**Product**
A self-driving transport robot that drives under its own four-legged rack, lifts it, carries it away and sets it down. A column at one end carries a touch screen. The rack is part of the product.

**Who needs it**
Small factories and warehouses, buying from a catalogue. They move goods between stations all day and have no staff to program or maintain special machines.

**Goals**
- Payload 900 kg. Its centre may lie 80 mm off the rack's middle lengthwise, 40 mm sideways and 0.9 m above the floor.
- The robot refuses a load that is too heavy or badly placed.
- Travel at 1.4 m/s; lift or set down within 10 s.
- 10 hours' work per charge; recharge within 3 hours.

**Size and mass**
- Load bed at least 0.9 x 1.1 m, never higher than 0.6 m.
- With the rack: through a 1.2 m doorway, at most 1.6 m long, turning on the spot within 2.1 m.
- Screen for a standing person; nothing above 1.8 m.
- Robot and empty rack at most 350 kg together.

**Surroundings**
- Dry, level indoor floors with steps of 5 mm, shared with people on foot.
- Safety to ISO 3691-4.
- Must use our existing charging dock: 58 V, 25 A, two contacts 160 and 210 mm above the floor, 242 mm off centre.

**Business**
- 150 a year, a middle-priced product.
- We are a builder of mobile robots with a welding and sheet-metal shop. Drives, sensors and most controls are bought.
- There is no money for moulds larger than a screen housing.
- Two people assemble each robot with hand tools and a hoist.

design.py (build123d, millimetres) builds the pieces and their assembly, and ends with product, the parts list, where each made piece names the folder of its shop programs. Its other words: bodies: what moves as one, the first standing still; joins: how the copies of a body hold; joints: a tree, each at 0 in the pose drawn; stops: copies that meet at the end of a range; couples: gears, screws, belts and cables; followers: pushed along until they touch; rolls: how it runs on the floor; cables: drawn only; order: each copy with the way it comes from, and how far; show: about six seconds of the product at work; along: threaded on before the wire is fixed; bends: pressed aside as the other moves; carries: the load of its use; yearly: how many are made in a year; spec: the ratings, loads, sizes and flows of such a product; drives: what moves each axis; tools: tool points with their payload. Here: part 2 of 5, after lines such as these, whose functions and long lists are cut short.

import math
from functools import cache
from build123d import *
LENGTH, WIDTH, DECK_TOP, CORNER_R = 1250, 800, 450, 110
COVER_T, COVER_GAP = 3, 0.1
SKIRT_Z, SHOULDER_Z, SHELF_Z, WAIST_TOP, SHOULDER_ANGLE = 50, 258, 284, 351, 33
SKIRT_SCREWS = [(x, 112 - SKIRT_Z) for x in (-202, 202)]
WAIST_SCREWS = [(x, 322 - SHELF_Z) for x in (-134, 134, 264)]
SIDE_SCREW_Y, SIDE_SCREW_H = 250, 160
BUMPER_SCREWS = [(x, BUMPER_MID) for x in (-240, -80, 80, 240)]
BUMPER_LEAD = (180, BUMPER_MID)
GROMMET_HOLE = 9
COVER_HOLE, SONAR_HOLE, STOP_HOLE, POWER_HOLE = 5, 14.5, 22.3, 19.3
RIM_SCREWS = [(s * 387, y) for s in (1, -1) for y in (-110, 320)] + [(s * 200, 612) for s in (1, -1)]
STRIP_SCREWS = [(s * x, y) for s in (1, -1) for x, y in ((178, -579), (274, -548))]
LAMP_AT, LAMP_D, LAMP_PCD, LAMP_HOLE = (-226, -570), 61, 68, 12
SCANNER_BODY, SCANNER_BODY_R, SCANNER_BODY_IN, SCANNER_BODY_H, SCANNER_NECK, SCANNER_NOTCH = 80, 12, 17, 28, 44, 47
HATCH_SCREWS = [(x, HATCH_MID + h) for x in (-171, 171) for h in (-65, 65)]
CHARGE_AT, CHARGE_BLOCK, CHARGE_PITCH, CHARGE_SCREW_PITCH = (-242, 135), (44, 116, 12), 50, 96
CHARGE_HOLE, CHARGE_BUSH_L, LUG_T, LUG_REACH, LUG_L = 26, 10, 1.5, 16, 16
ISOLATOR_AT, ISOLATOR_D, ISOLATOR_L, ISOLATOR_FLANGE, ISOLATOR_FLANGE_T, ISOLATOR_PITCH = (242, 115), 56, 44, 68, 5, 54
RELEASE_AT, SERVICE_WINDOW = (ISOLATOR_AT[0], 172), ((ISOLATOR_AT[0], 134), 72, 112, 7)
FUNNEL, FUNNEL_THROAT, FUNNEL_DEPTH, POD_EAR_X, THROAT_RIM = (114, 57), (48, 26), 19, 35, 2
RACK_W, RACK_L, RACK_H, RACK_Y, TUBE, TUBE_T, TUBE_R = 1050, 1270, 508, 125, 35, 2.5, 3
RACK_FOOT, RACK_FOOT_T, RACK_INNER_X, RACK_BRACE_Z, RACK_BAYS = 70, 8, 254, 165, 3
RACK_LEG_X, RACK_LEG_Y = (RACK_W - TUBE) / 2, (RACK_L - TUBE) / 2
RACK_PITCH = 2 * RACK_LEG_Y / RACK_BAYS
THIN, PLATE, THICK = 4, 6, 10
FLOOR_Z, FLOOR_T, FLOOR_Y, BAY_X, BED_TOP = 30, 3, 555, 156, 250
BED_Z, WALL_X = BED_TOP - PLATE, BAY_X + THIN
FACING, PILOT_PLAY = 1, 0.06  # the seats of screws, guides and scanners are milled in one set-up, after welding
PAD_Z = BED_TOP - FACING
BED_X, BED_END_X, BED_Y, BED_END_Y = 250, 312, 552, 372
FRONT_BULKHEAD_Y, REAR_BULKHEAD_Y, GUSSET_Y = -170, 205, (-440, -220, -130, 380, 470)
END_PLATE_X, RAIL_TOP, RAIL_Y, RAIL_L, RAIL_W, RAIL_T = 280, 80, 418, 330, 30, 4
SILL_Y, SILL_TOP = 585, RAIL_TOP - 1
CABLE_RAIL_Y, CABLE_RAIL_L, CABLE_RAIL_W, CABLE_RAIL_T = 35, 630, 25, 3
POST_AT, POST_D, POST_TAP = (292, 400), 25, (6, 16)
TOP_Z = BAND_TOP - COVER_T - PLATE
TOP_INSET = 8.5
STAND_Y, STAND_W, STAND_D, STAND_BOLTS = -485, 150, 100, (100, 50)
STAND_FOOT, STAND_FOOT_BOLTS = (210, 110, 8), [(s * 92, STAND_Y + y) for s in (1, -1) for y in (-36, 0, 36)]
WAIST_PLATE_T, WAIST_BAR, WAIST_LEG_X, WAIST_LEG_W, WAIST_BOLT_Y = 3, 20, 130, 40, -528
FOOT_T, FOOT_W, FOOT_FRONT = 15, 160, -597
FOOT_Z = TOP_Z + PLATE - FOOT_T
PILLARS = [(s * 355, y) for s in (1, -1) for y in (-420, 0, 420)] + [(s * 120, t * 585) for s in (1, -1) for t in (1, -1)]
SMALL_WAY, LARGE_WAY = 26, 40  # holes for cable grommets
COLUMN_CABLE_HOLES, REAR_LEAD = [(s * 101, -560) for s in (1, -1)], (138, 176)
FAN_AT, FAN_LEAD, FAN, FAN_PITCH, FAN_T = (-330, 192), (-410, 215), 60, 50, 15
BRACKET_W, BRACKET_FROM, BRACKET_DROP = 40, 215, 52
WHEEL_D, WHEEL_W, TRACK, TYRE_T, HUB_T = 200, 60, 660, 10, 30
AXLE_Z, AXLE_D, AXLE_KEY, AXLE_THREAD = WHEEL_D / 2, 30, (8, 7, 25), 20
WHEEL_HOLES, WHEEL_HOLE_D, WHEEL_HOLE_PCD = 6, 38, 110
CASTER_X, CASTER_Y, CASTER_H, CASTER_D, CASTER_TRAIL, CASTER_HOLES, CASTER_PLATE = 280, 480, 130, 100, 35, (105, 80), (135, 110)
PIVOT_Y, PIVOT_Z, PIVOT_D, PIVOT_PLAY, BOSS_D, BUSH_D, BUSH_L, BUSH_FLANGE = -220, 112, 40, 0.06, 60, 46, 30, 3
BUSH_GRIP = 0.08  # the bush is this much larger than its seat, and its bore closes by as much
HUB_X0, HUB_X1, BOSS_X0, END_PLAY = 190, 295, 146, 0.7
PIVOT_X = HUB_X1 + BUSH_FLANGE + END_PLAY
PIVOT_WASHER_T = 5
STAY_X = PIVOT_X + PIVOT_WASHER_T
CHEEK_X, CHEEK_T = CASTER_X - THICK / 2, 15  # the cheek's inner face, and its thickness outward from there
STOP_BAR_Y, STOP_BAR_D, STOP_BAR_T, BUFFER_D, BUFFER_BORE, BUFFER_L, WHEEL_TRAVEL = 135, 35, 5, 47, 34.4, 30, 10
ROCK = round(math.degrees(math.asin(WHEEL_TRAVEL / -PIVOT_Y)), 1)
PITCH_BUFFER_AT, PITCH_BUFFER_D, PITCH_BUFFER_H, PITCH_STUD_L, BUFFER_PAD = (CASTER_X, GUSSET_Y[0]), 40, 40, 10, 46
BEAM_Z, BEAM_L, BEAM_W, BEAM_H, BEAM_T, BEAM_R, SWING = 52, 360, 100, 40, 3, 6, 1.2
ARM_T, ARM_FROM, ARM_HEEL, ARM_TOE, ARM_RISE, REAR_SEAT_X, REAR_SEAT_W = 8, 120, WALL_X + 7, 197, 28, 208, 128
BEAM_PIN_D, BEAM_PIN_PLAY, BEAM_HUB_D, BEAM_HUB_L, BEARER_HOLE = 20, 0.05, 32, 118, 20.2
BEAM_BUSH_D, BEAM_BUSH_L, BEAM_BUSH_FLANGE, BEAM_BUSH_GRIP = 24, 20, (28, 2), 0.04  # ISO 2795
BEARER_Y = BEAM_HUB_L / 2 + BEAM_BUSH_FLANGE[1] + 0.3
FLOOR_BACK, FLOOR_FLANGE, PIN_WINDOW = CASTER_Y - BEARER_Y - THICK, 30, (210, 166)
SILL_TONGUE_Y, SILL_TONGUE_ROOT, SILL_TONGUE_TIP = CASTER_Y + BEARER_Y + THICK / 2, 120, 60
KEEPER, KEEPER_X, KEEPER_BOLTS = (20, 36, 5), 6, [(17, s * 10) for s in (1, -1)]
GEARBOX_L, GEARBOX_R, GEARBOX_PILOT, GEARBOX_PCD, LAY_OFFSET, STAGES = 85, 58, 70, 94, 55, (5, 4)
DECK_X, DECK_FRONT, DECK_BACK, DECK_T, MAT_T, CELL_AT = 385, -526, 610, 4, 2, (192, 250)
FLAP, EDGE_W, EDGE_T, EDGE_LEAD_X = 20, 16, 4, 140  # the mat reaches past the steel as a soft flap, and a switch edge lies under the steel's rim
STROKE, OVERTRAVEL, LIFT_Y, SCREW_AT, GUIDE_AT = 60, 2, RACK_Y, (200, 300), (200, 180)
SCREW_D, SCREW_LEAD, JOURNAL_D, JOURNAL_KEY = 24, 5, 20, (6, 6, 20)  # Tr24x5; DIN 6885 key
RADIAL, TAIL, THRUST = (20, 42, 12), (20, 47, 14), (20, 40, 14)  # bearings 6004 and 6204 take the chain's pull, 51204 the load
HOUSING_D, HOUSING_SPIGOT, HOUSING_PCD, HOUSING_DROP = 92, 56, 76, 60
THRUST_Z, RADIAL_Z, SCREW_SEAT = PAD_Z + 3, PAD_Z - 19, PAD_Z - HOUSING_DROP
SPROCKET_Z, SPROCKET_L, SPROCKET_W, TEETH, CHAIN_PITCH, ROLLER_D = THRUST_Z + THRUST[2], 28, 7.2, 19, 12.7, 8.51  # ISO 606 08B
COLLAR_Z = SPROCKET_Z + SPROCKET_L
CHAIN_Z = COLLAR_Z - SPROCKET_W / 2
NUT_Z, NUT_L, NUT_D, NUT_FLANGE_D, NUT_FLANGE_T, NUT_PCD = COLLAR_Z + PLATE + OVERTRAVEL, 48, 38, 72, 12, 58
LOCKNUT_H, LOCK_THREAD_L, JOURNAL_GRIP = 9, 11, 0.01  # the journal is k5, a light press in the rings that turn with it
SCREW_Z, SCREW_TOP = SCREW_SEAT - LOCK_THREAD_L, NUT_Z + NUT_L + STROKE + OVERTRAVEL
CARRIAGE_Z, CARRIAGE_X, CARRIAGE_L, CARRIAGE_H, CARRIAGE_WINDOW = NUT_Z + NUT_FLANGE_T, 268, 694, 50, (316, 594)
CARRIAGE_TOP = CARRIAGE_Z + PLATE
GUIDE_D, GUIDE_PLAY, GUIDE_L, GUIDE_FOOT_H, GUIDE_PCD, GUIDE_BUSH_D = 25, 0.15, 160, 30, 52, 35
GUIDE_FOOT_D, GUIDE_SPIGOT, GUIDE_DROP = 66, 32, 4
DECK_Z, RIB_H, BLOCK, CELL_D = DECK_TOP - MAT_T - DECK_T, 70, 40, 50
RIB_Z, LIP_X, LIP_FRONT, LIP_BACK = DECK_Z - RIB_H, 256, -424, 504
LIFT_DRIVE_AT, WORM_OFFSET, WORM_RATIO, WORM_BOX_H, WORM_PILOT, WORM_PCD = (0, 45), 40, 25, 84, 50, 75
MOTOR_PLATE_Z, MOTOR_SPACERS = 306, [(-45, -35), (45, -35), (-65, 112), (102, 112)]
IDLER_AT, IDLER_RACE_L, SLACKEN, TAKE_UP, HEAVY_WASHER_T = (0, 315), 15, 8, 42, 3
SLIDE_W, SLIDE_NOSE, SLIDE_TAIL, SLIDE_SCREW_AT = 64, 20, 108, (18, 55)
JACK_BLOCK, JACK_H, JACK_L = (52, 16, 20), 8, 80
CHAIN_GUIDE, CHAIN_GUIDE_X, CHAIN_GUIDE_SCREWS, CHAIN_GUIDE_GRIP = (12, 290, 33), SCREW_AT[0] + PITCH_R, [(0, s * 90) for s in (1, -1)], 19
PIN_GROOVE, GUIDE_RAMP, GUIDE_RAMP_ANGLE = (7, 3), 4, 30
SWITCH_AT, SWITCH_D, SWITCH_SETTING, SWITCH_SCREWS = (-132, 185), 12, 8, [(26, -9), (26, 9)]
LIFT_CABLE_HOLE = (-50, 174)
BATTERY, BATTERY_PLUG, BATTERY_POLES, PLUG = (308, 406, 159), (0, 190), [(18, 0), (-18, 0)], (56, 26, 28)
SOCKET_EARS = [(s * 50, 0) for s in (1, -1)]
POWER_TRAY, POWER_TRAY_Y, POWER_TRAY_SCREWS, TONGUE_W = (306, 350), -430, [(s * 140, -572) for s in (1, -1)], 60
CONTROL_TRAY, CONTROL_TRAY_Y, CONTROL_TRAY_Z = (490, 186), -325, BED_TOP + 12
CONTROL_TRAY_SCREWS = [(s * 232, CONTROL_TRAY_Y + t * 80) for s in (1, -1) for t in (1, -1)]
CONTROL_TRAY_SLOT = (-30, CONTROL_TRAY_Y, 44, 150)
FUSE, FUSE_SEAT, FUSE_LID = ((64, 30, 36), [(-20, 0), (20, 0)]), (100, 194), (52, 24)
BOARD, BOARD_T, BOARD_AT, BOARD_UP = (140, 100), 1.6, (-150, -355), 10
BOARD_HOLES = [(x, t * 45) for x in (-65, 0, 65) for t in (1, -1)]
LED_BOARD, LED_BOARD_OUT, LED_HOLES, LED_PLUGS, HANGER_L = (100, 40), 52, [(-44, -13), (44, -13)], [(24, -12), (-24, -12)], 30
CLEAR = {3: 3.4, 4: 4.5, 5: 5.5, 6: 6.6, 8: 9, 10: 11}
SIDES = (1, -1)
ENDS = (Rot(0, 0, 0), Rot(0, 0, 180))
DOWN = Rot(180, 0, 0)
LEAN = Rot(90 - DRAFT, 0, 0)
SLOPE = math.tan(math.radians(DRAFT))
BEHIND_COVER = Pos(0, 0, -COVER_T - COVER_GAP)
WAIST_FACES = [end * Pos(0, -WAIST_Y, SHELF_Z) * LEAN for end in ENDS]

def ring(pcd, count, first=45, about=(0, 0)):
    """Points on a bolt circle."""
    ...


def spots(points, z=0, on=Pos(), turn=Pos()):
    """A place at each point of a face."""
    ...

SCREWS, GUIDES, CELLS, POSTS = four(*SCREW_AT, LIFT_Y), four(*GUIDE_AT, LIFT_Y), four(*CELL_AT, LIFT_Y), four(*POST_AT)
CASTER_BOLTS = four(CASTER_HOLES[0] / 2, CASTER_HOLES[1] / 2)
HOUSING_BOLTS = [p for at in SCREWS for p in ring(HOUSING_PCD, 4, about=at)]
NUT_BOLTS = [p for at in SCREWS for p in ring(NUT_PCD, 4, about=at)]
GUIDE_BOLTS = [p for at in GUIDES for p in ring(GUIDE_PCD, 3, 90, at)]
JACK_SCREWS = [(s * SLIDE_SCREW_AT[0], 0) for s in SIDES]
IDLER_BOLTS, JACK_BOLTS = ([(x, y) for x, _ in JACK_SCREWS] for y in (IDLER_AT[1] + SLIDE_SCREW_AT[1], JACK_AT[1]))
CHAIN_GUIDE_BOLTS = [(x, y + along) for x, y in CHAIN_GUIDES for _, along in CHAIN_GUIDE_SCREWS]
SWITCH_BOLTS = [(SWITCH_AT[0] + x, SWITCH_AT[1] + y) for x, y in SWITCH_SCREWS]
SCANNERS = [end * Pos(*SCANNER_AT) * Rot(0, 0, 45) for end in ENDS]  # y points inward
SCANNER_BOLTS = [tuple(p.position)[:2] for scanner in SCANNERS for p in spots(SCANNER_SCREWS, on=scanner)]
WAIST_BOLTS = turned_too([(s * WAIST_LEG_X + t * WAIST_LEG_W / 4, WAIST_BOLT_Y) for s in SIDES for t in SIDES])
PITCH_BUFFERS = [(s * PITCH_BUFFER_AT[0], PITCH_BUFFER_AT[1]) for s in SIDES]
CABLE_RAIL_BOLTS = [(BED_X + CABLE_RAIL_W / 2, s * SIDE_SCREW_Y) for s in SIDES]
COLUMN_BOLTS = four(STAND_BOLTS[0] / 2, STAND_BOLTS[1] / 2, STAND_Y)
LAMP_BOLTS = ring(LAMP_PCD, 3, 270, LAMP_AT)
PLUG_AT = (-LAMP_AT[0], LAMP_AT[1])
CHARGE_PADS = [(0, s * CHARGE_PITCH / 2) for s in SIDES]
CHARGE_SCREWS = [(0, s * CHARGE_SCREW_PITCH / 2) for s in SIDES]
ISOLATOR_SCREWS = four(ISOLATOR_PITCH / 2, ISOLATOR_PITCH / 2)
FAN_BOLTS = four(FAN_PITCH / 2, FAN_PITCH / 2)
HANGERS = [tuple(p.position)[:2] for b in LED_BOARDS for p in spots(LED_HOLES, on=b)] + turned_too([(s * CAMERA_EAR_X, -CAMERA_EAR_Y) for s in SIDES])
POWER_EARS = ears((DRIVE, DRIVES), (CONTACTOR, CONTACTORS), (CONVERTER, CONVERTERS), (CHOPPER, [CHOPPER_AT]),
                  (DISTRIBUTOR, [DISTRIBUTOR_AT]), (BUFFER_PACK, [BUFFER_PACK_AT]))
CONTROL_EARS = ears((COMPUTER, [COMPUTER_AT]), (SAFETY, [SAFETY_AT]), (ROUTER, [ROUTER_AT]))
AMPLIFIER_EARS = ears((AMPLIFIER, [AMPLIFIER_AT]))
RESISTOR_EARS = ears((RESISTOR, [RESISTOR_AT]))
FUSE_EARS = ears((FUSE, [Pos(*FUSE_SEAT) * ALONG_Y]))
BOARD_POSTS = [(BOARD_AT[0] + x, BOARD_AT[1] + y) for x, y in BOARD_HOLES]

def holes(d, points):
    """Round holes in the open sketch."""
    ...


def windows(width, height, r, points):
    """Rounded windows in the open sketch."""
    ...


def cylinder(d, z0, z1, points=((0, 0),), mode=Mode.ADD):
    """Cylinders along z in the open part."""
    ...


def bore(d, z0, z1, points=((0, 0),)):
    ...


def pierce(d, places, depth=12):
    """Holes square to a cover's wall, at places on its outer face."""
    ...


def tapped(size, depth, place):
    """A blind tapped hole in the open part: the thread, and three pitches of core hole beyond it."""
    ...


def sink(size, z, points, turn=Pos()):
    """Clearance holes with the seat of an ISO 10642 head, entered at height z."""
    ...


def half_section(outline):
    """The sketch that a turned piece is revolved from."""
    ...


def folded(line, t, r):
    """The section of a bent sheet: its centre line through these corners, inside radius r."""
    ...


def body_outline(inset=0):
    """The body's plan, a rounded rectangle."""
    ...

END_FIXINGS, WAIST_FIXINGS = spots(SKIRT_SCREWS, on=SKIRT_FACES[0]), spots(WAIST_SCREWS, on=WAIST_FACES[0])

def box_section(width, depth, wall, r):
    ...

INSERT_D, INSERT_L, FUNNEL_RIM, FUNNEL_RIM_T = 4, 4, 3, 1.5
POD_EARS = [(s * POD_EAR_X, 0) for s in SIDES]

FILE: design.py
@cache
def make_funnel():
    """The black shade in front of the pod's camera."""
    with BuildPart() as funnel:
        with BuildSketch():
            RectangleRounded(*FUNNEL, 7)
        extrude(amount=-FUNNEL_RIM_T)
        with BuildSketch(Plane.XY.offset(-FUNNEL_RIM_T)):
            RectangleRounded(FUNNEL[0] - 2 * FUNNEL_RIM, FUNNEL[1] - 2 * FUNNEL_RIM, 7 - FUNNEL_RIM)
        with BuildSketch(Plane.XY.offset(-FUNNEL_DEPTH)):
            RectangleRounded(2 * POD_EAR_X + 12, FUNNEL_THROAT[1] + 8, 4)
        loft()
        with BuildSketch():
            RectangleRounded(FUNNEL[0] - 12, FUNNEL[1] - 10, 6)
        with BuildSketch(Plane.XY.offset(2 - FUNNEL_DEPTH)):
            RectangleRounded(*FUNNEL_THROAT, 5)
        loft(mode=Mode.SUBTRACT)
        with BuildSketch(Plane.XY.offset(-FUNNEL_DEPTH)):  # a raised rim round the camera's window
            RectangleRounded(FUNNEL_THROAT[0] + 2 * THROAT_RIM, FUNNEL_THROAT[1] + 2 * THROAT_RIM, 5 + THROAT_RIM)
        extrude(amount=4 * THROAT_RIM)
        with BuildSketch():
            RectangleRounded(*FUNNEL_THROAT, 5)
        extrude(amount=-FUNNEL_DEPTH, mode=Mode.SUBTRACT)
        bore(1.8, -FUNNEL_DEPTH, 5.5 - FUNNEL_DEPTH, POD_EARS)
    return funnel.part


# ================================================================ rack
def rack_tube(length, mitred=False):
    """35 x 35 x 2.5 tube along x; a mitred one has its long side at -y."""
    with BuildPart() as tube:
        extrude(Plane.YZ * box_section(TUBE, TUBE, TUBE_T, TUBE_R), length / 2 + TUBE * mitred, both=True)
        for s in SIDES * mitred:
            split(bisect_by=Plane((s * length / 2, 0, 0), z_dir=(s, 1, 0)), keep=Keep.BOTTOM)
    return tube.part


RACK_LENGTHS = dict(end=2 * RACK_LEG_X, side=2 * RACK_LEG_Y, cross=2 * RACK_LEG_X - TUBE, inner=RACK_PITCH - TUBE,
                    brace=2 * RACK_LEG_Y - TUBE, leg=RACK_H - TUBE - RACK_FOOT_T)


@cache
def make_rack_end_bar():
    return rack_tube(RACK_LENGTHS["end"], True)


@cache
def make_rack_side_rail():
    return rack_tube(RACK_LENGTHS["side"], True)


@cache
def make_rack_cross_bar():
    return rack_tube(RACK_LENGTHS["cross"])


@cache
def make_rack_inner_bar():
    return rack_tube(RACK_LENGTHS["inner"])


@cache
def make_rack_brace():
    """Ties two legs low down; a second one doubles the side rail above them."""
    return rack_tube(RACK_LENGTHS["brace"])


@cache
def make_rack_leg():
    return rack_tube(RACK_LENGTHS["leg"])


@cache
def make_rack_foot():
    with BuildPart() as foot:
        with BuildSketch():
            RectangleRounded(RACK_FOOT, RACK_FOOT, 4)
            holes(9, [(0, 0)])  # vents the leg
        extrude(amount=RACK_FOOT_T)
    return foot.part


# ================================================================ frame: one weldment
def wall_y(z):
    """How far out the end plates' inner faces stand at this height."""
    return LENGTH / 2 - COVER_T - COVER_GAP - THIN - (z - SKIRT_Z) * SLOPE


@cache
def make_floor():
    with BuildPart() as floor:
        with BuildSketch():
            with Locations((0, -FLOOR_Y)):
                Rectangle(2 * BAY_X, FLOOR_Y + FLOOR_BACK, align=(Align.CENTER, Align.MIN))
            windows(210, 296, 20, [(0, -377)])
            windows(*PIN_WINDOW, 20, [(0, FLOOR_BACK - FLOOR_FLANGE - PIN_WINDOW[1] / 2)])  # the beam's pin goes in through this one
            holes(4, RESISTOR_EARS)
        extrude(amount=FLOOR_T)
    return floor.part


NOTCH_TOP = round(BEAM_Z + BEAM_H / 2 + WALL_X * math.tan(math.radians(SWING)), 1)


@cache
def make_side_wall():
    with BuildPart() as wall:
        with BuildSketch():
            edge = [(FLOOR_Y, FLOOR_Z), (wall_y(SKIRT_Z), SKIRT_Z), (wall_y(BED_Z), BED_Z)]
            Polygon(*edge, *[(-y, z) for y, z in edge[::-1]], align=None)
            windows(104, 128, 10, [(0, AXLE_Z + 11)])  # the motor swings in this window
            windows(110, 100, 14, [(290, 158)])
            windows(BEAM_W + 2 * ARM_T + 3, 2 * (NOTCH_TOP - FLOOR_Z), 1.5, [(CASTER_Y, FLOOR_Z)])  # ends the beam's swing
            with Locations(*[(s * (SILL_Y + 25), SILL_TOP - THIN / 2) for s in SIDES]):
                Rectangle(50, THIN + 0.6, mode=Mode.SUBTRACT)
            holes(BOSS_D + 0.4, [(PIVOT_Y, PIVOT_Z)])
            holes(STOP_BAR_D + 0.4, [(STOP_BAR_Y, PIVOT_Z)])
            holes(FAN - 6, [FAN_AT])
            holes(4, [(FAN_AT[0] + y, FAN_AT[1] + z) for y, z in FAN_BOLTS])
            holes(SMALL_WAY, [FAN_LEAD])
            holes(LARGE_WAY, [REAR_LEAD])
        extrude(amount=THIN)
    return wall.part


def bulkhead_outline():
    with BuildSketch() as outline:
        with Locations((0, FLOOR_Z + FLOOR_T)):
            Rectangle(2 * BAY_X, BED_Z - FLOOR_Z - FLOOR_T, align=(Align.CENTER, Align.MIN))
        chamfer(outline.vertices(), 8)
    return outline.sketch


@cache
def make_front_bulkhead():
    with BuildPart() as bulkhead:
        with BuildSketch():
            add(bulkhead_outline())
            windows(274, 84, 14, [(0, 190)])
            windows(TONGUE_W + 2, THIN + 0.8, 1, [(0, RAIL_TOP + THIN / 2)])
        extrude(amount=THIN)
    return bulkhead.part


SOCKET_BOLTS = [(BATTERY_PLUG[0] + x, BATTERY_PLUG[1] + z) for x, z in SOCKET_EARS]


@cache
def make_rear_bulkhead():
    with BuildPart() as bulkhead:
        with BuildSketch():
            add(bulkhead_outline())
            windows(PLUG[0] + 12, PLUG[1] + 12, 4, [BATTERY_PLUG])
            windows(220, 70, 14, [(0, 100)])
            windows(FUSE_LID[1] + 1, FUSE_LID[0] + 1, 4, [FUSE_SEAT])
            holes(4, SOCKET_BOLTS + FUSE_EARS)
        extrude(amount=THIN)
    return bulkhead.part


def end_plate_outline():
    """Carries the skirt and the bumper; the battery or the power tray slides through its notch."""
    height = BED_Z - SKIRT_Z
    with BuildSketch() as outline:
        RectangleRounded(2 * END_PLATE_X, height, 6, align=(Align.CENTER, Align.MIN))
        windows(2 * BAY_X, 2 * (BED_Z - SILL_TOP), 1, [(0, height)])
        holes(4, SKIRT_SCREWS + BUMPER_SCREWS)
        holes(GROMMET_HOLE, [BUMPER_LEAD])
    return outline.sketch


@cache
def make_front_plate():
    with BuildPart() as plate:
        with BuildSketch():
            add(end_plate_outline())
            windows(70, 80, 12, [(s * 222, 130) for s in SIDES])
        extrude(amount=-THIN)
    return plate.part


@cache
def make_rear_plate():
    with BuildPart() as plate:
        with BuildSketch():
            add(end_plate_outline())
            holes(4, HATCH_SCREWS)
            holes(CHARGE_HOLE, [(CHARGE_AT[0] + x, CHARGE_AT[1] + h) for x, h in CHARGE_PADS])
            holes(4, [(CHARGE_AT[0] + x, CHARGE_AT[1] + h) for x, h in CHARGE_SCREWS])
            holes(ISOLATOR_D + 1, [ISOLATOR_AT])
            holes(4, [(ISOLATOR_AT[0] + x, ISOLATOR_AT[1] + h) for x, h in ISOLATOR_SCREWS])
            holes(STOP_HOLE, [RELEASE_AT])
        extrude(amount=-THIN)
    return plate.part


@cache
def make_sill():
    """Lies in slots of the side walls, and stiffens an end plate behind its bumper. Both ends take the same piece; at the rear its tongue lies on the beam's bearer."""
    with BuildPart() as sill:
        with BuildSketch() as plan:
            with Locations((0, -SILL_Y)):
                Rectangle(2 * END_PLATE_X - 10, wall_y(SILL_TOP) - SILL_Y, align=(Align.CENTER, Align.MAX))
            chamfer(plan.vertices().group_by(Axis.Y)[-1], 20)
            Polygon(*[(s * width / 2, -y) for s in SIDES for width, y in [(SILL_TONGUE_ROOT, SILL_Y), (SILL_TONGUE_TIP, SILL_TONGUE_Y)][::s]], align=None)
        extrude(amount=THIN)
    return sill.part


def angle(width, height, wall, length):
    """Angle along y, its heel on the axis."""
    with BuildPart() as bar:
        with BuildSketch(Plane.XZ):
            Polygon((0, 0), (width, 0), (width, wall), (wall, wall), (wall, height), (0, height), align=None)
        extrude(amount=length / 2, both=True)
    return bar.part


RAIL_TAPS = [(BAY_X - POWER_TRAY_SCREWS[0][0], s * (POWER_TRAY_SCREWS[0][1] + RAIL_Y)) for s in SIDES]


@cache
def make_rail():
    """Carries the battery or the power tray; tapped alike at both ends, so that it serves all four places."""
    with BuildPart() as rail:
        Box(RAIL_W, RAIL_L, RAIL_T, align=(Align.MIN, Align.CENTER, Align.MIN))
        bore(4, 0, RAIL_T, RAIL_TAPS)
    return rail.part


CABLE_RAIL_AT = Pos(BED_X + CABLE_RAIL_W + 1, CABLE_RAIL_Y, BED_Z) * ENDS[1]


@cache
def make_cable_rail():
    """Lies beside the bed on two skirt brackets, and keeps the leads of the rear scanner and bumper from chain and wheel."""
    with BuildPart() as rail:
        add(angle(CABLE_RAIL_W, CABLE_RAIL_W, CABLE_RAIL_T, CABLE_RAIL_L))
        pierce(CLEAR[4], spots(CABLE_RAIL_BOLTS, BED_Z, CABLE_RAIL_AT.inverse()))
    return rail.part


BED_TAPS = {4: CONTROL_TRAY_SCREWS + CHAIN_GUIDE_BOLTS, 5: SWITCH_BOLTS + WAIST_BOLTS,
            6: HOUSING_BOLTS + GUIDE_BOLTS + IDLER_BOLTS + JACK_BOLTS + MOTOR_SPACERS + STAND_FOOT_BOLTS, 8: PITCH_BUFFERS}
BED_HOLES = {CLEAR[5]: SCANNER_BOLTS, CLEAR[6]: POSTS}
BED_SEATS = [(HOUSING_D + 2, HOUSING_SPIGOT, SCREWS), (GUIDE_FOOT_D + 2, GUIDE_SPIGOT, GUIDES)]  # spot face, pilot bore, places
# a scanner's seat is open outward; the scanner slides in until two of its sides lie against the seat's shoulders
SEAT_RUN_OUT, SEAT_R, PILOT_STOCK = 20, 9, 3
SCANNER_SEAT, SCANNER_SEATS = SCANNER_BODY + SEAT_RUN_OUT, [p * Pos(-SEAT_RUN_OUT / 2, SCANNER_BODY_IN - SEAT_RUN_OUT / 2) for p in SCANNERS]


@cache
def bed_blank():
    """The bed as it is welded in, with stock in its pilot bores."""
    with BuildPart() as bed:
        with BuildSketch():
            Rectangle(2 * BED_END_X, 2 * BED_Y)
            windows(2 * (BED_END_X - BED_X), 2 * BED_END_Y, 20, [(s * BED_END_X, 0) for s in SIDES])
            with Locations(*[p * Pos(3, SCANNER_BODY_IN + 3) for p in SCANNERS]):
                RectangleRounded(SCANNER_BODY + 6, SCANNER_BODY + 6, SCANNER_BODY_R)
            windows(294, 176, 8, [(0, -340)])
            windows(270, 150, 20, [(0, -145)])
            windows(90, 190, 20, [(s * 90, 315) for s in SIDES])
            windows(270, 64, 20, [(0, 488)])
            windows(52, 250, 20, [(s * 200, LIFT_Y) for s in SIDES])
            windows(64, 64, 20, [(s * 222, -488) for s in SIDES])
            windows(12, SLACKEN + TAKE_UP + 12, 5, [(0, IDLER_AT[1] + (SLACKEN - TAKE_UP) / 2)])
            holes(LARGE_WAY, [LIFT_CABLE_HOLE])
            for _, pilot, points in BED_SEATS:
                holes(pilot - PILOT_STOCK, points)
        extrude(amount=PLATE)
    return bed.part


@cache
def make_bed():
    """The plate that the lift and the scanners stand on. Its seats are milled after the frame's last weld, and all that stands on it is screwed on."""
    with BuildPart() as bed:
        add(bed_blank())
        for face, pilot, points in BED_SEATS:
            bore(face, PLATE - FACING, PLATE, points)
            bore(pilot, 0, PLATE, points)
        with BuildSketch(Plane.XY.offset(PLATE)), Locations(*SCANNER_SEATS):
            RectangleRounded(SCANNER_SEAT, SCANNER_SEAT, SEAT_R)
        extrude(amount=-FACING, mode=Mode.SUBTRACT)
        for d, points in (*BED_TAPS.items(), *BED_HOLES.items()):
            bore(d, 0, PLATE, points)
    return bed.part


@cache
def make_gusset():
    with BuildPart() as gusset:
        with BuildSketch():
            Polygon((0, -8), (0, -70), (10, -70), (BED_X - WALL_X - 6, -10), (BED_X - WALL_X - 6, 0), (8, 0), align=None)
        extrude(amount=THIN)
    return gusset.part


@cache
def make_beam_bearer():
    """One of two cross plates between the side walls, which hold the beam's pin at their origin."""
    with BuildPart() as bearer:
        with BuildSketch():
            with Locations((0, FLOOR_Z - BEAM_Z)):
                Rectangle(2 * BAY_X, SILL_TOP - THIN - FLOOR_Z, align=(Align.CENTER, Align.MIN))
            holes(BEARER_HOLE, [(0, 0)])
            holes(6, KEEPER_BOLTS)
        extrude(amount=THICK)
    return bearer.part


BOSS_BORE = PIVOT_D + 0.2  # room for the welding jig's error; the set screw lifts the shaft onto its loaded side
BOSS_L = HUB_X0 - BUSH_FLANGE - END_PLAY - BOSS_X0
BOSS = [(BOSS_D, 0, 1), (BOSS_D, BOSS_L, 1), (BOSS_BORE, BOSS_L, 1), (BOSS_BORE, 0, 1)]
BOSS_SET_SCREW = 29


@cache
def make_pivot_boss():
    with BuildPart() as boss:
        revolve(half_section(BOSS), Axis.Z)
        pierce(8, [Pos(BOSS_D / 2, 0, BOSS_SET_SCREW) * Rot(0, 90, 0)], BOSS_D)
    return boss.part


STOP_BAR_X = STAY_X - THICK


@cache
def make_stop_bar():
    """A tube through both side walls; its ends stand in the rockers' tails."""
    with BuildPart() as bar:
        cylinder(STOP_BAR_D, -STOP_BAR_X, STOP_BAR_X)
        bore(STOP_BAR_D - 2 * STOP_BAR_T, -STOP_BAR_X, STOP_BAR_X)
    return bar.part


@cache
def make_stop_bar_cap():
    """Closes the stop bar's end, and is tapped for a skirt stay."""
    return washer(STOP_BAR_D - STOP_BAR_T, 10, THICK)


STAND_Z = BED_TOP + STAND_FOOT[2]
POST_L, STAND_L, STAND_R = TOP_Z - BED_TOP, FOOT_Z - THICK - STAND_Z, 8
POST = [(0, 0), (POST_D, 0, 0.5), (POST_D, POST_L, 0.5), (0, POST_L)]


@cache
def make_post():
    with BuildPart() as post:
        revolve(half_section(POST), Axis.Z)
        for end in (Pos(0, 0, POST_L), DOWN):
            tapped(*POST_TAP, end)
    return post.part


@cache
def make_stand_foot():
    with BuildPart() as foot:
        with BuildSketch():
            with Locations((0, STAND_Y)):
                RectangleRounded(*STAND_FOOT[:2], STAND_R)
            windows(STAND_W - 20, STAND_D - 20, STAND_R, [(0, STAND_Y)])
            holes(CLEAR[6], STAND_FOOT_BOLTS)
        extrude(amount=STAND_FOOT[2])
    return foot.part


@cache
def make_column_stand():
    with BuildPart() as stand:
        extrude(box_section(STAND_W, STAND_D, THIN, STAND_R), STAND_L)
    return stand.part


@cache
def make_stand_cap():
    with BuildPart() as cap:
        with BuildSketch():
            with Locations((0, STAND_Y)):
                RectangleRounded(STAND_W, STAND_D, STAND_R)
            holes(10, COLUMN_BOLTS)
            holes(40, [(0, STAND_Y)])
        extrude(amount=THICK)
    return cap.part


WAIST_SEAT = WAIST_FACES[0] * BEHIND_COVER * Pos(0, 0, -COVER_GAP - WAIST_PLATE_T / 2)
WAIST_BAR_Z, WAIST_TOE_Z = SHELF_Z + WAIST_SCREWS[0][1] - WAIST_BAR / 2, BED_TOP + WAIST_PLATE_T / 2
WAIST_LINE = [(WAIST_BOLT_Y + 10, WAIST_TOE_Z)] + [(WAIST_SEAT.position.Y + (z - WAIST_SEAT.position.Z) * SLOPE, z) for z in (WAIST_TOE_Z, WAIST_BAR_Z + WAIST_BAR)]
WAIST_SPAN = (-WAIST_LEG_X - WAIST_LEG_W / 2, WAIST_SCREWS[-1][0] + 7)
WAIST_GAPS = [(WAIST_LEG_W / 2 - WAIST_LEG_X, WAIST_LEG_X - WAIST_LEG_W / 2), (WAIST_LEG_X + WAIST_LEG_W / 2, WAIST_SPAN[1] + 1)]


@cache
def make_waist_plate():
    """A bar behind the waist's screws, on two folded legs."""
    with BuildPart() as plate:
        extrude(Plane.YZ.offset(WAIST_SPAN[0]) * folded(WAIST_LINE, WAIST_PLATE_T, WAIST_PLATE_T), WAIST_SPAN[1] - WAIST_SPAN[0], dir=(1, 0, 0))
        for start, end in WAIST_GAPS:
            with Locations((start, WAIST_BOLT_Y, WAIST_BAR_Z)):
                Box(end - start, 60, 2 * (WAIST_BAR_Z - BED_TOP), align=(Align.MIN, Align.CENTER, Align.MAX), mode=Mode.SUBTRACT)
        pierce(4, WAIST_FIXINGS, 20)
        bore(CLEAR[5], BED_TOP, BED_TOP + WAIST_PLATE_T, WAIST_BOLTS[:4])
    return plate.part


SIDE_SEAT = Pos(WIDTH / 2, 0, SKIRT_Z) * Rot(0, 0, 90) * LEAN * BEHIND_COVER * Pos(0, 0, -THIN / 2)
BRACKET_LINE = [(BRACKET_FROM, BED_Z - THIN / 2)] + [(SIDE_SEAT.position.X - (z - SIDE_SEAT.position.Z) * SLOPE, z) for z in (BED_Z - THIN / 2, BED_Z - BRACKET_DROP)]


@cache
def make_skirt_bracket():
    with BuildPart() as bracket:
        extrude(Plane.XZ * folded(BRACKET_LINE, THIN, THIN), BRACKET_W / 2, both=True)
        pierce(4, [SIDE_SEAT * Pos(0, SIDE_SCREW_H), Pos(CABLE_RAIL_BOLTS[0][0], 0, BED_Z)])
    return bracket.part

TOP_TAPS = {3: HANGERS, 4: RIM_SCREWS + STRIP_SCREWS + LAMP_BOLTS + PILLARS}


@cache
def make_top_plate():
    """Carries the band, and closes the body round the deck's lip."""
    with BuildPart() as plate:
        with BuildSketch():
            add(body_outline(TOP_INSET))
            windows(2 * LIP_X + 10, LIP_BACK - LIP_FRONT + 10, 4, [(0, (LIP_FRONT + LIP_BACK) / 2)])
            windows(FOOT_W + 3, 200, 9, [(0, FOOT_FRONT + 98.5)])
            holes(SMALL_WAY, COLUMN_CABLE_HOLES)
            holes(LAMP_HOLE, [LAMP_AT, PLUG_AT])
            for d, points in TOP_TAPS.items():
                holes(d, points)
        extrude(amount=PLATE)
        sink(6, PLATE, POSTS)
    return plate.part


# ================================================================ running gear
GEARBOX_BOLTS, CASTER_SEAT_TOP = ring(GEARBOX_PCD, 4), CASTER_H + THICK
STOP_EYE_D = round(BUFFER_D + 2 * (STOP_BAR_Y - PIVOT_Y) * math.sin(math.radians(ROCK)), 1)


BUFFER_PAD_Z = BED_Z - PITCH_BUFFER_H - PLATE


@cache
def make_rocker_cheek():
    """Joins front caster, pivot and wheel, and ends in an eye round the stop bar; x is the robot's y.
    It is solid from pivot to wheel, where the tyre's side force bends and twists it."""
    nose, tail, waist, pad = -CASTER_Y - CASTER_PLATE[1] / 2 + 8, 54, 46, PITCH_BUFFER_AT[1]
    with BuildPart() as cheek:
        with BuildSketch() as side:
            Polygon((0, AXLE_Z - tail), (0, AXLE_Z + tail), (PIVOT_Y, PIVOT_Z + waist), (pad + BUFFER_PAD / 2, BUFFER_PAD_Z), (pad - BUFFER_PAD / 2, BUFFER_PAD_Z),
                    (nose, CASTER_SEAT_TOP + 14), (nose, CASTER_SEAT_TOP), (-CASTER_Y + CASTER_PLATE[1] / 2 + 12, CASTER_SEAT_TOP), (-344, PIVOT_Z - 10),
                    (PIVOT_Y, PIVOT_Z - waist), align=None)
            SlotCenterPoint((STOP_BAR_Y / 2, (AXLE_Z + PIVOT_Z) / 2), (STOP_BAR_Y, PIVOT_Z), 2 * tail)
            with Locations((0, AXLE_Z)):
                Circle(GEARBOX_R + 4)
            holes(GEARBOX_PILOT + 0.6, [(0, AXLE_Z)])
            holes(CLEAR[8], [(y, AXLE_Z + z) for y, z in GEARBOX_BOLTS])
            holes(BOSS_D + 0.4, [(PIVOT_Y, PIVOT_Z)])
            holes(STOP_EYE_D, [(STOP_BAR_Y, PIVOT_Z)])
            SlotCenterPoint((-315, 134), (-290, 128), 40, mode=Mode.SUBTRACT)  # a slot lightens the caster's arm
        extrude(amount=CHEEK_T)
    return cheek.part


@cache
def make_buffer_pad():
    """Lies on the cheek's nose, under the rubber spring."""
    with BuildPart() as pad:
        with BuildSketch():
            RectangleRounded(BUFFER_PAD, BUFFER_PAD, 6)
        extrude(amount=PLATE)
    return pad.part


def caster_seat(inward, width):
    """A tapped plate over a caster, reaching this far inward from the swivel."""
    with BuildPart() as seat:
        with BuildSketch() as plan:
            with Locations((-inward, 0)):
                Rectangle(inward + CASTER_PLATE[0] / 2, width, align=(Align.MIN, Align.CENTER))
            fillet(plan.vertices().group_by(Axis.X)[-1], 10)
            holes(10, CASTER_BOLTS)
        extrude(amount=THICK)
    return seat.part


@cache
def make_front_caster_seat():
    return caster_seat(CASTER_PLATE[0] / 2, CASTER_PLATE[1])


@cache
def make_rear_caster_seat():
    return caster_seat(CASTER_X - REAR_SEAT_X, REAR_SEAT_W)


@cache
def make_caster_beam():
    """A tube along x, drilled across for its hub."""
    with BuildPart() as beam:
        extrude(Plane.YZ * box_section(BEAM_W, BEAM_H, BEAM_T, BEAM_R), BEAM_L / 2, both=True)
        pierce(BEAM_HUB_D, [Rot(90, 0, 0)], BEAM_W + 2)
    return beam.part


@cache
def make_beam_arm():
    """Rises from the beam between side wall and swivel, and lies on the caster's seat."""
    low, high, tip, top = BEAM_Z - BEAM_H / 2, BEAM_Z + BEAM_H / 2, CASTER_X + 45, CASTER_SEAT_TOP + ARM_RISE
    with BuildPart() as arm:
        with BuildSketch() as side:
            Polygon((ARM_FROM, low), (ARM_TOE, low), (ARM_TOE, BEAM_Z + 6), (REAR_SEAT_X, BEAM_Z + 36), (REAR_SEAT_X, CASTER_SEAT_TOP), (tip, CASTER_SEAT_TOP),
                    (tip, CASTER_SEAT_TOP + ARM_T), (REAR_SEAT_X + 7, top), (ARM_HEEL, top), (ARM_HEEL, high), (ARM_FROM, high), align=None)
            fillet([v for v in side.vertices() if round(v.X) in (ARM_HEEL, ARM_TOE)], 5)
        extrude(amount=ARM_T)
    return arm.part


BEAM_HUB = [(BEAM_HUB_D - 0.2, -BEAM_HUB_L / 2, 0.5), (BEAM_HUB_D - 0.2, BEAM_HUB_L / 2, 0.5), (BEAM_BUSH_D, BEAM_HUB_L / 2, 0.5), (BEAM_BUSH_D, -BEAM_HUB_L / 2, 0.5)]
KEEPER_Z, KEEPER_SLOT = BEARER_Y + THICK, KEEPER[2] + 0.2
PIN_ENDS = (-KEEPER_Z - 2, KEEPER_Z + 12)
BEAM_PIN = [(0, PIN_ENDS[0]), *[(BEAM_PIN_D - BEAM_PIN_PLAY, z, 1) for z in PIN_ENDS], (0, PIN_ENDS[1])]


@cache
def make_beam_hub():
    with BuildPart() as hub:
        revolve(half_section(BEAM_HUB), Axis.Z)
    return hub.part


@cache
def make_beam_pin():
    """The keeper in its slot holds it against sliding and turning."""
    with BuildPart() as pin:
        revolve(half_section(BEAM_PIN), Axis.Z)
        with Locations((KEEPER_X, 0, KEEPER_Z + KEEPER[2] / 2)):
            Box(BEAM_PIN_D, BEAM_PIN_D, KEEPER_SLOT, align=(Align.MIN, Align.CENTER, Align.CENTER), mode=Mode.SUBTRACT)
    return pin.part


@cache
def make_pin_keeper():
    with BuildPart() as keeper:
        with BuildSketch():
            with Locations((KEEPER_X, 0)):
                RectangleRounded(*KEEPER[:2], 3, align=(Align.MIN, Align.CENTER))
            holes(CLEAR[6], KEEPER_BOLTS)
        extrude(amount=KEEPER[2])
    return keeper.part


ROCKER_HUB = [(BOSS_D, 0, 1), (BOSS_D, HUB_X1 - HUB_X0, 1), (BUSH_D, HUB_X1 - HUB_X0, 1), (BUSH_D, 0, 1)]
ROCKER_BUSH = [(BOSS_D - 2, BUSH_FLANGE, 0.5), (PIVOT_D + BUSH_GRIP, BUSH_FLANGE, 0.5), (PIVOT_D + BUSH_GRIP, -BUSH_L, 0.5),
               (BUSH_D + BUSH_GRIP, -BUSH_L, 1), (BUSH_D + BUSH_GRIP, 0), (BOSS_D - 2, 0)]
HUB_NIPPLE = Pos(-BOSS_D / 2, 0, (HUB_X1 - HUB_X0) / 2) * Rot(0, -90, 0)  # fills the room between the bushes
PIVOT_TAP = (10, 24)
PIVOT_SHAFT = [(0, -PIVOT_X), (PIVOT_D - PIVOT_PLAY, -PIVOT_X, 1), (PIVOT_D - PIVOT_PLAY, PIVOT_X, 1), (0, PIVOT_X)]


@cache
def make_rocker_hub():
    with BuildPart() as hub:
        revolve(half_section(ROCKER_HUB), Axis.Z)
        pierce(6, [HUB_NIPPLE], BOSS_D / 2)
    return hub.part


@cache
def make_rocker_bush():
    with BuildPart() as bush:
        revolve(half_section(ROCKER_BUSH), Axis.Z)
    return bush.part


@cache
def make_pivot_shaft():
    with BuildPart() as shaft:
        revolve(half_section(PIVOT_SHAFT), Axis.Z)
        for end in (Pos(0, 0, PIVOT_X), Pos(0, 0, -PIVOT_X) * DOWN):
            tapped(*PIVOT_TAP, end)
    return shaft.part


def washer(outside, inside, thickness):
    with BuildPart() as disc:
        with BuildSketch():
            Circle(outside / 2)
            holes(inside, [(0, 0)])
        extrude(amount=thickness)
    return disc.part


@cache
def make_pivot_washer():
    return washer(BOSS_D - 2, CLEAR[10], PIVOT_WASHER_T)


@cache
def make_rocker_buffer():
    return washer(BUFFER_D, BUFFER_BORE, BUFFER_L)


RIM_D = WHEEL_D - 2 * TYRE_T
WHEEL_HUB = [(RIM_D, 0, 1), (RIM_D, WHEEL_W, 1), (RIM_D - 20, WHEEL_W, 1), (RIM_D - 20, HUB_T), (AXLE_D, HUB_T, 1), (AXLE_D, 0, 1)]
TYRE = [(WHEEL_D, 1, 3), (WHEEL_D, WHEEL_W - 1, 3), (RIM_D, WHEEL_W - 1), (RIM_D, 1)]
HUB_KEYWAY = AXLE_D / 2 + 3.3  # DIN 6885


@cache
def make_wheel_hub():
    with BuildPart() as hub:
        revolve(half_section(WHEEL_HUB), Axis.Z)
        Box(HUB_KEYWAY, AXLE_KEY[0], HUB_T, align=(Align.MIN, Align.CENTER, Align.MIN), mode=Mode.SUBTRACT)
        bore(WHEEL_HOLE_D, 0, HUB_T, ring(WHEEL_HOLE_PCD, WHEEL_HOLES, 30))
    return hub.part


@cache
def make_tyre():
    with BuildPart() as tyre:
        revolve(half_section(TYRE), Axis.Z)
    return tyre.part


# ================================================================ lift
RADIAL_TOP, TAIL_TOP = RADIAL_Z + RADIAL[2] - PAD_Z, TAIL[2] + 1 - HOUSING_DROP  # the tail bearing stops on the spacer, short of its shoulder
HOUSING = [(HOUSING_SPIGOT - PILOT_PLAY, -HOUSING_DROP, 1), (HOUSING_SPIGOT - PILOT_PLAY, 0), (HOUSING_D, 0, 0.5), (HOUSING_D, THICK, 1),
           (THRUST[1] + 0.2, THICK, 0.5), (THRUST[1] + 0.2, THRUST_Z - PAD_Z), (28, THRUST_Z - PAD_Z, 0.5), (28, RADIAL_TOP + 2), (35, RADIAL_TOP + 2),
           (35, RADIAL_TOP), (RADIAL[1] - 0.02, RADIAL_TOP), (RADIAL[1] - 0.02, RADIAL_Z - PAD_Z), (RADIAL[1] + 0.6, RADIAL_Z - PAD_Z - 1),
           (RADIAL[1] + 0.6, TAIL_TOP), (TAIL[1] - 0.02, TAIL_TOP), (TAIL[1] - 0.02, -HOUSING_DROP, 0.5)]


@cache
def make_screw_housing():
    with BuildPart() as housing:
        revolve(half_section(HOUSING), Axis.Z)
        bore(CLEAR[6], 0, THICK, ring(HOUSING_PCD, 4))
    return housing.part


THREAD_Z, SCREW_RELIEF_D, SCREW_TAP = COLLAR_Z + PLATE + 9, 18, (8, 18)
SCREW_ROOT_D, NUT_CORE_D, NUT_ROOT_D, FLANK_ANGLE, GROOVE_TIP = 18.5, 19, 24.5, 30, 1.8  # ISO 2904 Tr24x5
GROOVE_Z = THREAD_Z - SCREW_LEAD - 1.7  # where the screw's groove crosses the x axis
NUT_GROOVE_Z = (GROOVE_Z + SCREW_LEAD / 2 - NUT_Z) % SCREW_LEAD - 2 * SCREW_LEAD
LIFT_SCREW = [(0, SCREW_Z), (JOURNAL_D, SCREW_Z, 1), (JOURNAL_D, SCREW_SEAT + 2), (JOURNAL_D + JOURNAL_GRIP, SCREW_SEAT + 3),
              (JOURNAL_D + JOURNAL_GRIP, COLLAR_Z), (NUT_D, COLLAR_Z, 0.5), (NUT_D, COLLAR_Z + PLATE, 0.5), (SCREW_RELIEF_D, COLLAR_Z + PLATE),
              (SCREW_RELIEF_D, THREAD_Z), (SCREW_D, THREAD_Z), (SCREW_D, SCREW_TOP, 3), (0, SCREW_TOP)]
KEY_Z, KEY_SEAT = SPROCKET_Z + SPROCKET_L / 2 - 1, JOURNAL_D / 2 - 3.5  # DIN 6885
KEY_PLACE = Plane((KEY_SEAT, 0, KEY_Z), x_dir=(0, 0, 1), z_dir=(1, 0, 0)).location


@cache
def make_key(width, height, length):
    with BuildPart() as key:
        with BuildSketch():
            SlotOverall(length, width)
        extrude(amount=height)
    return key.part


def thread_turn(root_d, mouth_d):
    """One turn of the trapezoidal groove, starting on the x axis."""
    root, mouth = GROOVE_TIP / 2, GROOVE_TIP / 2 + abs(mouth_d - root_d) / 2 * math.tan(math.radians(FLANK_ANGLE / 2))
    with BuildPart() as groove:
        with BuildLine() as path:
            Helix(SCREW_LEAD, SCREW_LEAD, root_d / 2)
        with BuildSketch(Plane.XZ):
            Polygon((root_d / 2, -root), (mouth_d / 2, -mouth), (mouth_d / 2, mouth), (root_d / 2, root), align=None)
        sweep(path=path.line, is_frenet=True)
    return groove.part


@cache
def make_lift_screw():
    """Tr24x5 above the collar; below it the seat of sprocket and bearings, and M20x1 for the locknut."""
    groove = thread_turn(SCREW_ROOT_D, SCREW_D + 0.6)
    with BuildPart() as screw:
        revolve(half_section(LIFT_SCREW), Axis.Z)
        for k in range(round((SCREW_TOP - GROOVE_Z) / SCREW_LEAD) + 1):
            add(Pos(0, 0, GROOVE_Z + k * SCREW_LEAD) * groove, mode=Mode.SUBTRACT)
        add(KEY_PLACE * make_key(*JOURNAL_KEY), mode=Mode.SUBTRACT)
        tapped(*SCREW_TAP, Pos(0, 0, SCREW_TOP))
    return screw.part


LIFT_NUT = [(NUT_FLANGE_D, 0, 0.5), (NUT_FLANGE_D, NUT_FLANGE_T, 0.5), (NUT_D, NUT_FLANGE_T), (NUT_D, NUT_L, 1), (NUT_CORE_D, NUT_L, 1), (NUT_CORE_D, 0, 1)]
NUT_NIPPLE = Pos(NUT_D / 2, 0, 34) * Rot(0, 90, 0)


@cache
def make_lift_nut():
    groove = thread_turn(NUT_ROOT_D, NUT_CORE_D - 0.6)
    with BuildPart() as nut:
        revolve(half_section(LIFT_NUT), Axis.Z)
        for k in range(round((NUT_L - NUT_GROOVE_Z) / SCREW_LEAD) + 1):
            add(Pos(0, 0, NUT_GROOVE_Z + k * SCREW_LEAD) * groove, mode=Mode.SUBTRACT)
        bore(6, 0, NUT_FLANGE_T, ring(NUT_PCD, 4))
        pierce(6, [NUT_NIPPLE], NUT_D - 8)
    return nut.part


@cache
def make_stop_collar():
    return washer(NUT_D - 2, CLEAR[8], PLATE)


GUIDE_SHAFT_D = GUIDE_D - GUIDE_PLAY
GUIDE_SEAT_D = GUIDE_SHAFT_D - 0.05
GUIDE_POST = [(0, 0), (GUIDE_SHAFT_D, 0, 1), (GUIDE_SHAFT_D, GUIDE_L, 1), (0, GUIDE_L)]
GUIDE_FOOT = [(GUIDE_SPIGOT - PILOT_PLAY, -GUIDE_DROP, 0.5), (GUIDE_SPIGOT - PILOT_PLAY, 0), (GUIDE_FOOT_D, 0, 0.5), (GUIDE_FOOT_D, THICK, 0.5), (38, THICK),
              (38, GUIDE_FOOT_H, 1), (GUIDE_SEAT_D, GUIDE_FOOT_H, 1), (GUIDE_SEAT_D, -GUIDE_DROP, 0.5)]
# a short bush lets its post lean by 5 mm a metre; it finds its place on the post before its screws are tightened
GUIDE_BUSH = [(GUIDE_BUSH_D, -16, 1), (GUIDE_BUSH_D, 0), (64, 0, 0.5), (64, PLATE, 0.5), (GUIDE_BUSH_D, PLATE), (GUIDE_BUSH_D, 14, 1),
              (GUIDE_D, 14, 1), (GUIDE_D, -16, 1)]


@cache
def make_guide_post():
    with BuildPart() as post:
        revolve(half_section(GUIDE_POST), Axis.Z)
    return post.part


@cache
def make_guide_foot():
    with BuildPart() as foot:
        revolve(half_section(GUIDE_FOOT), Axis.Z)
        bore(CLEAR[6], 0, THICK, ring(GUIDE_PCD, 3, 90))
    return foot.part


@cache
def make_guide_bush():
    with BuildPart() as bush:
        revolve(half_section(GUIDE_BUSH), Axis.Z)
        bore(CLEAR[5], 0, PLATE, ring(GUIDE_PCD, 3, 90))
    return bush.part


CARRIAGE_R = 8
CARRIAGE_LINE = [(s * (CARRIAGE_X - PLATE / 2), z) for s in (-1, 1) for z in (CARRIAGE_H, PLATE / 2)[::-s]]


@cache
def make_carriage():
    """A folded frame that rides on the four nuts and carries the load cells."""
    with BuildPart() as carriage:
        extrude(Plane.XZ.offset(-LIFT_Y) * folded(CARRIAGE_LINE, PLATE, CARRIAGE_R), CARRIAGE_L / 2, both=True)
        with BuildSketch():
            with Locations((0, LIFT_Y)):
                RectangleRounded(*CARRIAGE_WINDOW, 20)
        extrude(amount=PLATE, mode=Mode.SUBTRACT)
        for d, points in ((NUT_D + 1, SCREWS), (CLEAR[6], NUT_BOLTS), (GUIDE_BUSH_D + 1, GUIDES), (5, GUIDE_BOLTS), (CLEAR[8], CELLS), (4, AMPLIFIER_EARS)):
            bore(d, 0, PLATE, points)
    return carriage.part


WORM_BOLTS = ring(WORM_PCD, 4, about=LIFT_DRIVE_AT)


@cache
def motor_plate_blank():
    with BuildPart() as plate:
        with BuildSketch() as plan:
            Polygon(*[(x + math.copysign(16, x), y + math.copysign(16, y)) for x, y in (MOTOR_SPACERS[k] for k in (0, 1, 3, 2))], align=None)
            fillet(plan.vertices(), 12)
            holes(WORM_PILOT + 0.6, [LIFT_DRIVE_AT])
            holes(CLEAR[6], MOTOR_SPACERS)
        extrude(amount=PLATE)
    return plate.part


@cache
def make_motor_plate():
    """The gearbox's screws are sunk in its underside, since the chain runs under them."""
    with BuildPart() as plate:
        add(motor_plate_blank())
        sink(6, 0, WORM_BOLTS, DOWN)
    return plate.part


def spacer_outline(outside, inside, length):
    return [(outside, 0, 0.5), (outside, length, 0.5), (inside, length), (inside, 0)]


MOTOR_SPACER = spacer_outline(20, CLEAR[6], MOTOR_PLATE_Z - BED_TOP)
IDLER_Z = CHAIN_Z - IDLER_RACE_L / 2
IDLER_SPACER = spacer_outline(25, CLEAR[10], IDLER_Z - BED_TOP - THICK)
BEARING_SPACER = [(26, 0, 0.3), *[(d, RADIAL_Z - SCREW_SEAT - TAIL[2], 0.3) for d in (26, JOURNAL_D + 0.2)], (JOURNAL_D + 0.2, 0, 0.3)]


@cache
def make_motor_spacer():
    with BuildPart() as spacer:
        revolve(half_section(MOTOR_SPACER), Axis.Z)
    return spacer.part


@cache
def make_idler_spacer():
    with BuildPart() as spacer:
        revolve(half_section(IDLER_SPACER), Axis.Z)
    return spacer.part


@cache
def make_bearing_spacer():
    """Lies between the inner rings of a screw's two radial bearings."""
    with BuildPart() as spacer:
        revolve(half_section(BEARING_SPACER), Axis.Z)
    return spacer.part


@cache
def make_tensioner():
    """Carries the idler; its two clamp screws stand behind the idler, clear of the chain."""
    with BuildPart() as slide:
        with BuildSketch():
            with Locations((0, -SLIDE_NOSE)):
                RectangleRounded(SLIDE_W, SLIDE_NOSE + SLIDE_TAIL, 8, align=(Align.CENTER, Align.MIN))
            with Locations(*[(x, SLIDE_SCREW_AT[1] + (TAKE_UP - SLACKEN) / 2) for x, _ in JACK_SCREWS]):
                SlotCenterToCenter(SLACKEN + TAKE_UP, 7.5, rotation=90, mode=Mode.SUBTRACT)
            holes(10, [(0, 0)])
        extrude(amount=THICK)
    return slide.part


JACK_FACE = Pos(0, JACK_BLOCK[1] / 2, JACK_H) * Rot(-90, 0, 0)


@cache
def make_jack_block():
    """Holds the screw that pushes the tensioner into the chain."""
    with BuildPart() as block:
        Box(*JACK_BLOCK, align=(Align.CENTER, Align.CENTER, Align.MIN))
        bore(CLEAR[6], 0, JACK_BLOCK[2], JACK_SCREWS)
        pierce(8, [JACK_FACE], 2 * JACK_BLOCK[1])
    return block.part


GUIDE_RAMP_L = GUIDE_RAMP / math.tan(math.radians(GUIDE_RAMP_ANGLE))


@cache
def make_chain_guide():
    """The link plates of the chain's long runs ride up its ramps and lie on its two lands; the pins' ends run free in the groove."""
    width, length, height = CHAIN_GUIDE
    top = [(length / 2, 0), (length / 2, height - GUIDE_RAMP), (length / 2 - GUIDE_RAMP_L, height)]
    with BuildPart() as guide:
        with BuildSketch(Plane.YZ):
            Polygon(*top, *[(-y, z) for y, z in top[::-1]], align=None)
        extrude(amount=width / 2, both=True)
        with Locations((0, 0, height)):
            Box(PIN_GROOVE[0], length, 2 * PIN_GROOVE[1], mode=Mode.SUBTRACT)
        bore(CLEAR[4], 0, height, CHAIN_GUIDE_SCREWS)
        bore(8, CHAIN_GUIDE_GRIP, height, CHAIN_GUIDE_SCREWS)
    return guide.part


SWITCH_BRACKET_T = 3
SWITCH_HEIGHTS = [CARRIAGE_Z - 1 - BED_TOP, CARRIAGE_TOP + STROKE + 1 - BED_TOP]  # each trips as the carriage's edge nears its middle
SWITCH_LINE = [(38, SWITCH_BRACKET_T / 2), (SWITCH_BRACKET_T / 2, SWITCH_BRACKET_T / 2), (SWITCH_BRACKET_T / 2, SWITCH_HEIGHTS[1] + 18)]
SWITCHES = [Pos(0, 0, z) * Rot(0, -90, 0) for z in SWITCH_HEIGHTS]


@cache
def make_switch_bracket():
    """Slots set the two ends of the stroke."""
    with BuildPart() as bracket:
        extrude(Plane.XZ * folded(SWITCH_LINE, SWITCH_BRACKET_T, SWITCH_BRACKET_T), 18, both=True)
        with BuildSketch(*[Plane(p) for p in SWITCHES]):
            SlotCenterToCenter(SWITCH_SETTING, SWITCH_D + 0.5)
        extrude(amount=2 * SWITCH_BRACKET_T, both=True, mode=Mode.SUBTRACT)
        bore(CLEAR[5], 0, SWITCH_BRACKET_T, SWITCH_SCREWS)
    return bracket.part


# ================================================================ deck
DECK_SCREW_SEAT, DECK_HOLE, EYE_BOLT_TAP = DECK_TOP - 9, 14, (10, 20)


def deck_outline(inset=0):
    with BuildSketch() as plan:
        with Locations((0, DECK_FRONT + inset)):
            Rectangle(2 * (DECK_X - inset), DECK_BACK - DECK_FRONT - 2 * inset, align=(Align.CENTER, Align.MIN))
        fillet(plan.vertices().group_by(Axis.Y)[-1], CORNER_R - (WIDTH / 2 - DECK_X) - inset)
        fillet(plan.vertices().group_by(Axis.Y)[0], 6)
    return plan.sketch


@cache
def make_deck_plate():
    with BuildPart() as plate:
        with BuildSketch():
            add(deck_outline(FLAP))
            holes(DECK_HOLE, CELLS)
        extrude(amount=DECK_T)
    return plate.part


@cache
def make_deck_mat():
    with BuildPart() as mat:
        with BuildSketch():
            add(deck_outline())
            holes(13, RIM_SCREWS)
            holes(DECK_HOLE, CELLS)
        extrude(amount=MAT_T)
    return mat.part


def rib(length, notches=()):
    with BuildPart() as strip:
        with BuildSketch():
            Rectangle(length, RIB_H, align=(Align.CENTER, Align.MIN))
            for x in notches:
                windows(10, 12, 3, [(x, RIB_H)])
        extrude(amount=THIN)
    return strip.part


@cache
def make_long_rib():
    """The outer ribs are also the lip that closes the gap under the raised deck."""
    return rib(LIP_BACK - LIP_FRONT)


@cache
def make_cross_rib():
    """Notched for the switch edge's lead."""
    return rib(2 * (LIP_X - THIN), [s * EDGE_LEAD_X for s in SIDES])


@cache
def make_deck_block():
    """Stands on a load cell; with its screw out, it takes a long M10 eye bolt to lift the deck off by."""
    with BuildPart() as block:
        Box(BLOCK, BLOCK, RIB_H, align=(Align.CENTER, Align.CENTER, Align.MIN))
        bore(8.5, 0, RIB_H)
        bore(DECK_HOLE, DECK_SCREW_SEAT - RIB_Z, RIB_H)
        tapped(*EYE_BOLT_TAP, Pos(0, 0, DECK_SCREW_SEAT - RIB_Z))
    return block.part


# ================================================================ made parts of the electrics
@cache
def make_power_tray():
    """Slides in from the front; its tongue goes under the pivot shaft and through the bulkhead."""
    with BuildPart() as tray:
        with BuildSketch():
            with Locations((0, POWER_TRAY_Y)):
                RectangleRounded(*POWER_TRAY, 6)
            with Locations((0, FRONT_BULKHEAD_Y + 12)):
                RectangleRounded(TONGUE_W, FRONT_BULKHEAD_Y - POWER_TRAY_Y, 8, align=(Align.CENTER, Align.MAX))
            holes(CLEAR[4], POWER_TRAY_SCREWS)
            holes(4, POWER_EARS)
        extrude(amount=THIN)
    return tray.part


@cache
def make_control_tray():
    with BuildPart() as tray:
        with BuildSketch():
            with Locations((0, CONTROL_TRAY_Y)):
                RectangleRounded(*CONTROL_TRAY, 6)
            windows(*CONTROL_TRAY_SLOT[2:], 12, [CONTROL_TRAY_SLOT[:2]])
            holes(CLEAR[4], CONTROL_TRAY_SCREWS)
            holes(4, CONTROL_EARS)
            holes(3, BOARD_POSTS)
        extrude(amount=THIN)
    return tray.part


def bare_board(size, fixings):
    with BuildPart() as board:
        with BuildSketch():
            Rectangle(*size)
            holes(3.2, fixings)
        extrude(amount=BOARD_T)
    return board.part


@cache
def make_interface_board():
    return bare_board(BOARD, BOARD_HOLES)


@cache
def make_led_board():
    return bare_board(LED_BOARD, LED_HOLES)


@cache
def make_charge_block():
    with BuildPart() as block:
        with BuildSketch():
            RectangleRounded(*CHARGE_BLOCK[:2], 6)
            holes(CLEAR[4], CHARGE_SCREWS)
            holes(CLEAR[8], CHARGE_PADS)
        extrude(amount=CHARGE_BLOCK[2])
    return block.part


CHARGE_BUSH = spacer_outline(CHARGE_HOLE - 0.4, 8.2, CHARGE_BUSH_L)


@cache
def make_charge_bush():
    """Insulates a pad's stud where it passes the rear plate, and keeps its washer 6 mm behind the steel."""
    with BuildPart() as bush:
        revolve(half_section(CHARGE_BUSH), Axis.Z)
    return bush.part


PAD_STUD_L, PAD_THREAD_L = 41, 20
CHARGE_PAD = [(0, -PAD_STUD_L), (8, -PAD_STUD_L, 1), (8, 0), (30, 0), (30, 4, 1), (0, 4)]


@cache
def make_charge_pad():
    with BuildPart() as pad:
        revolve(half_section(CHARGE_PAD), Axis.Z)
    return pad.part
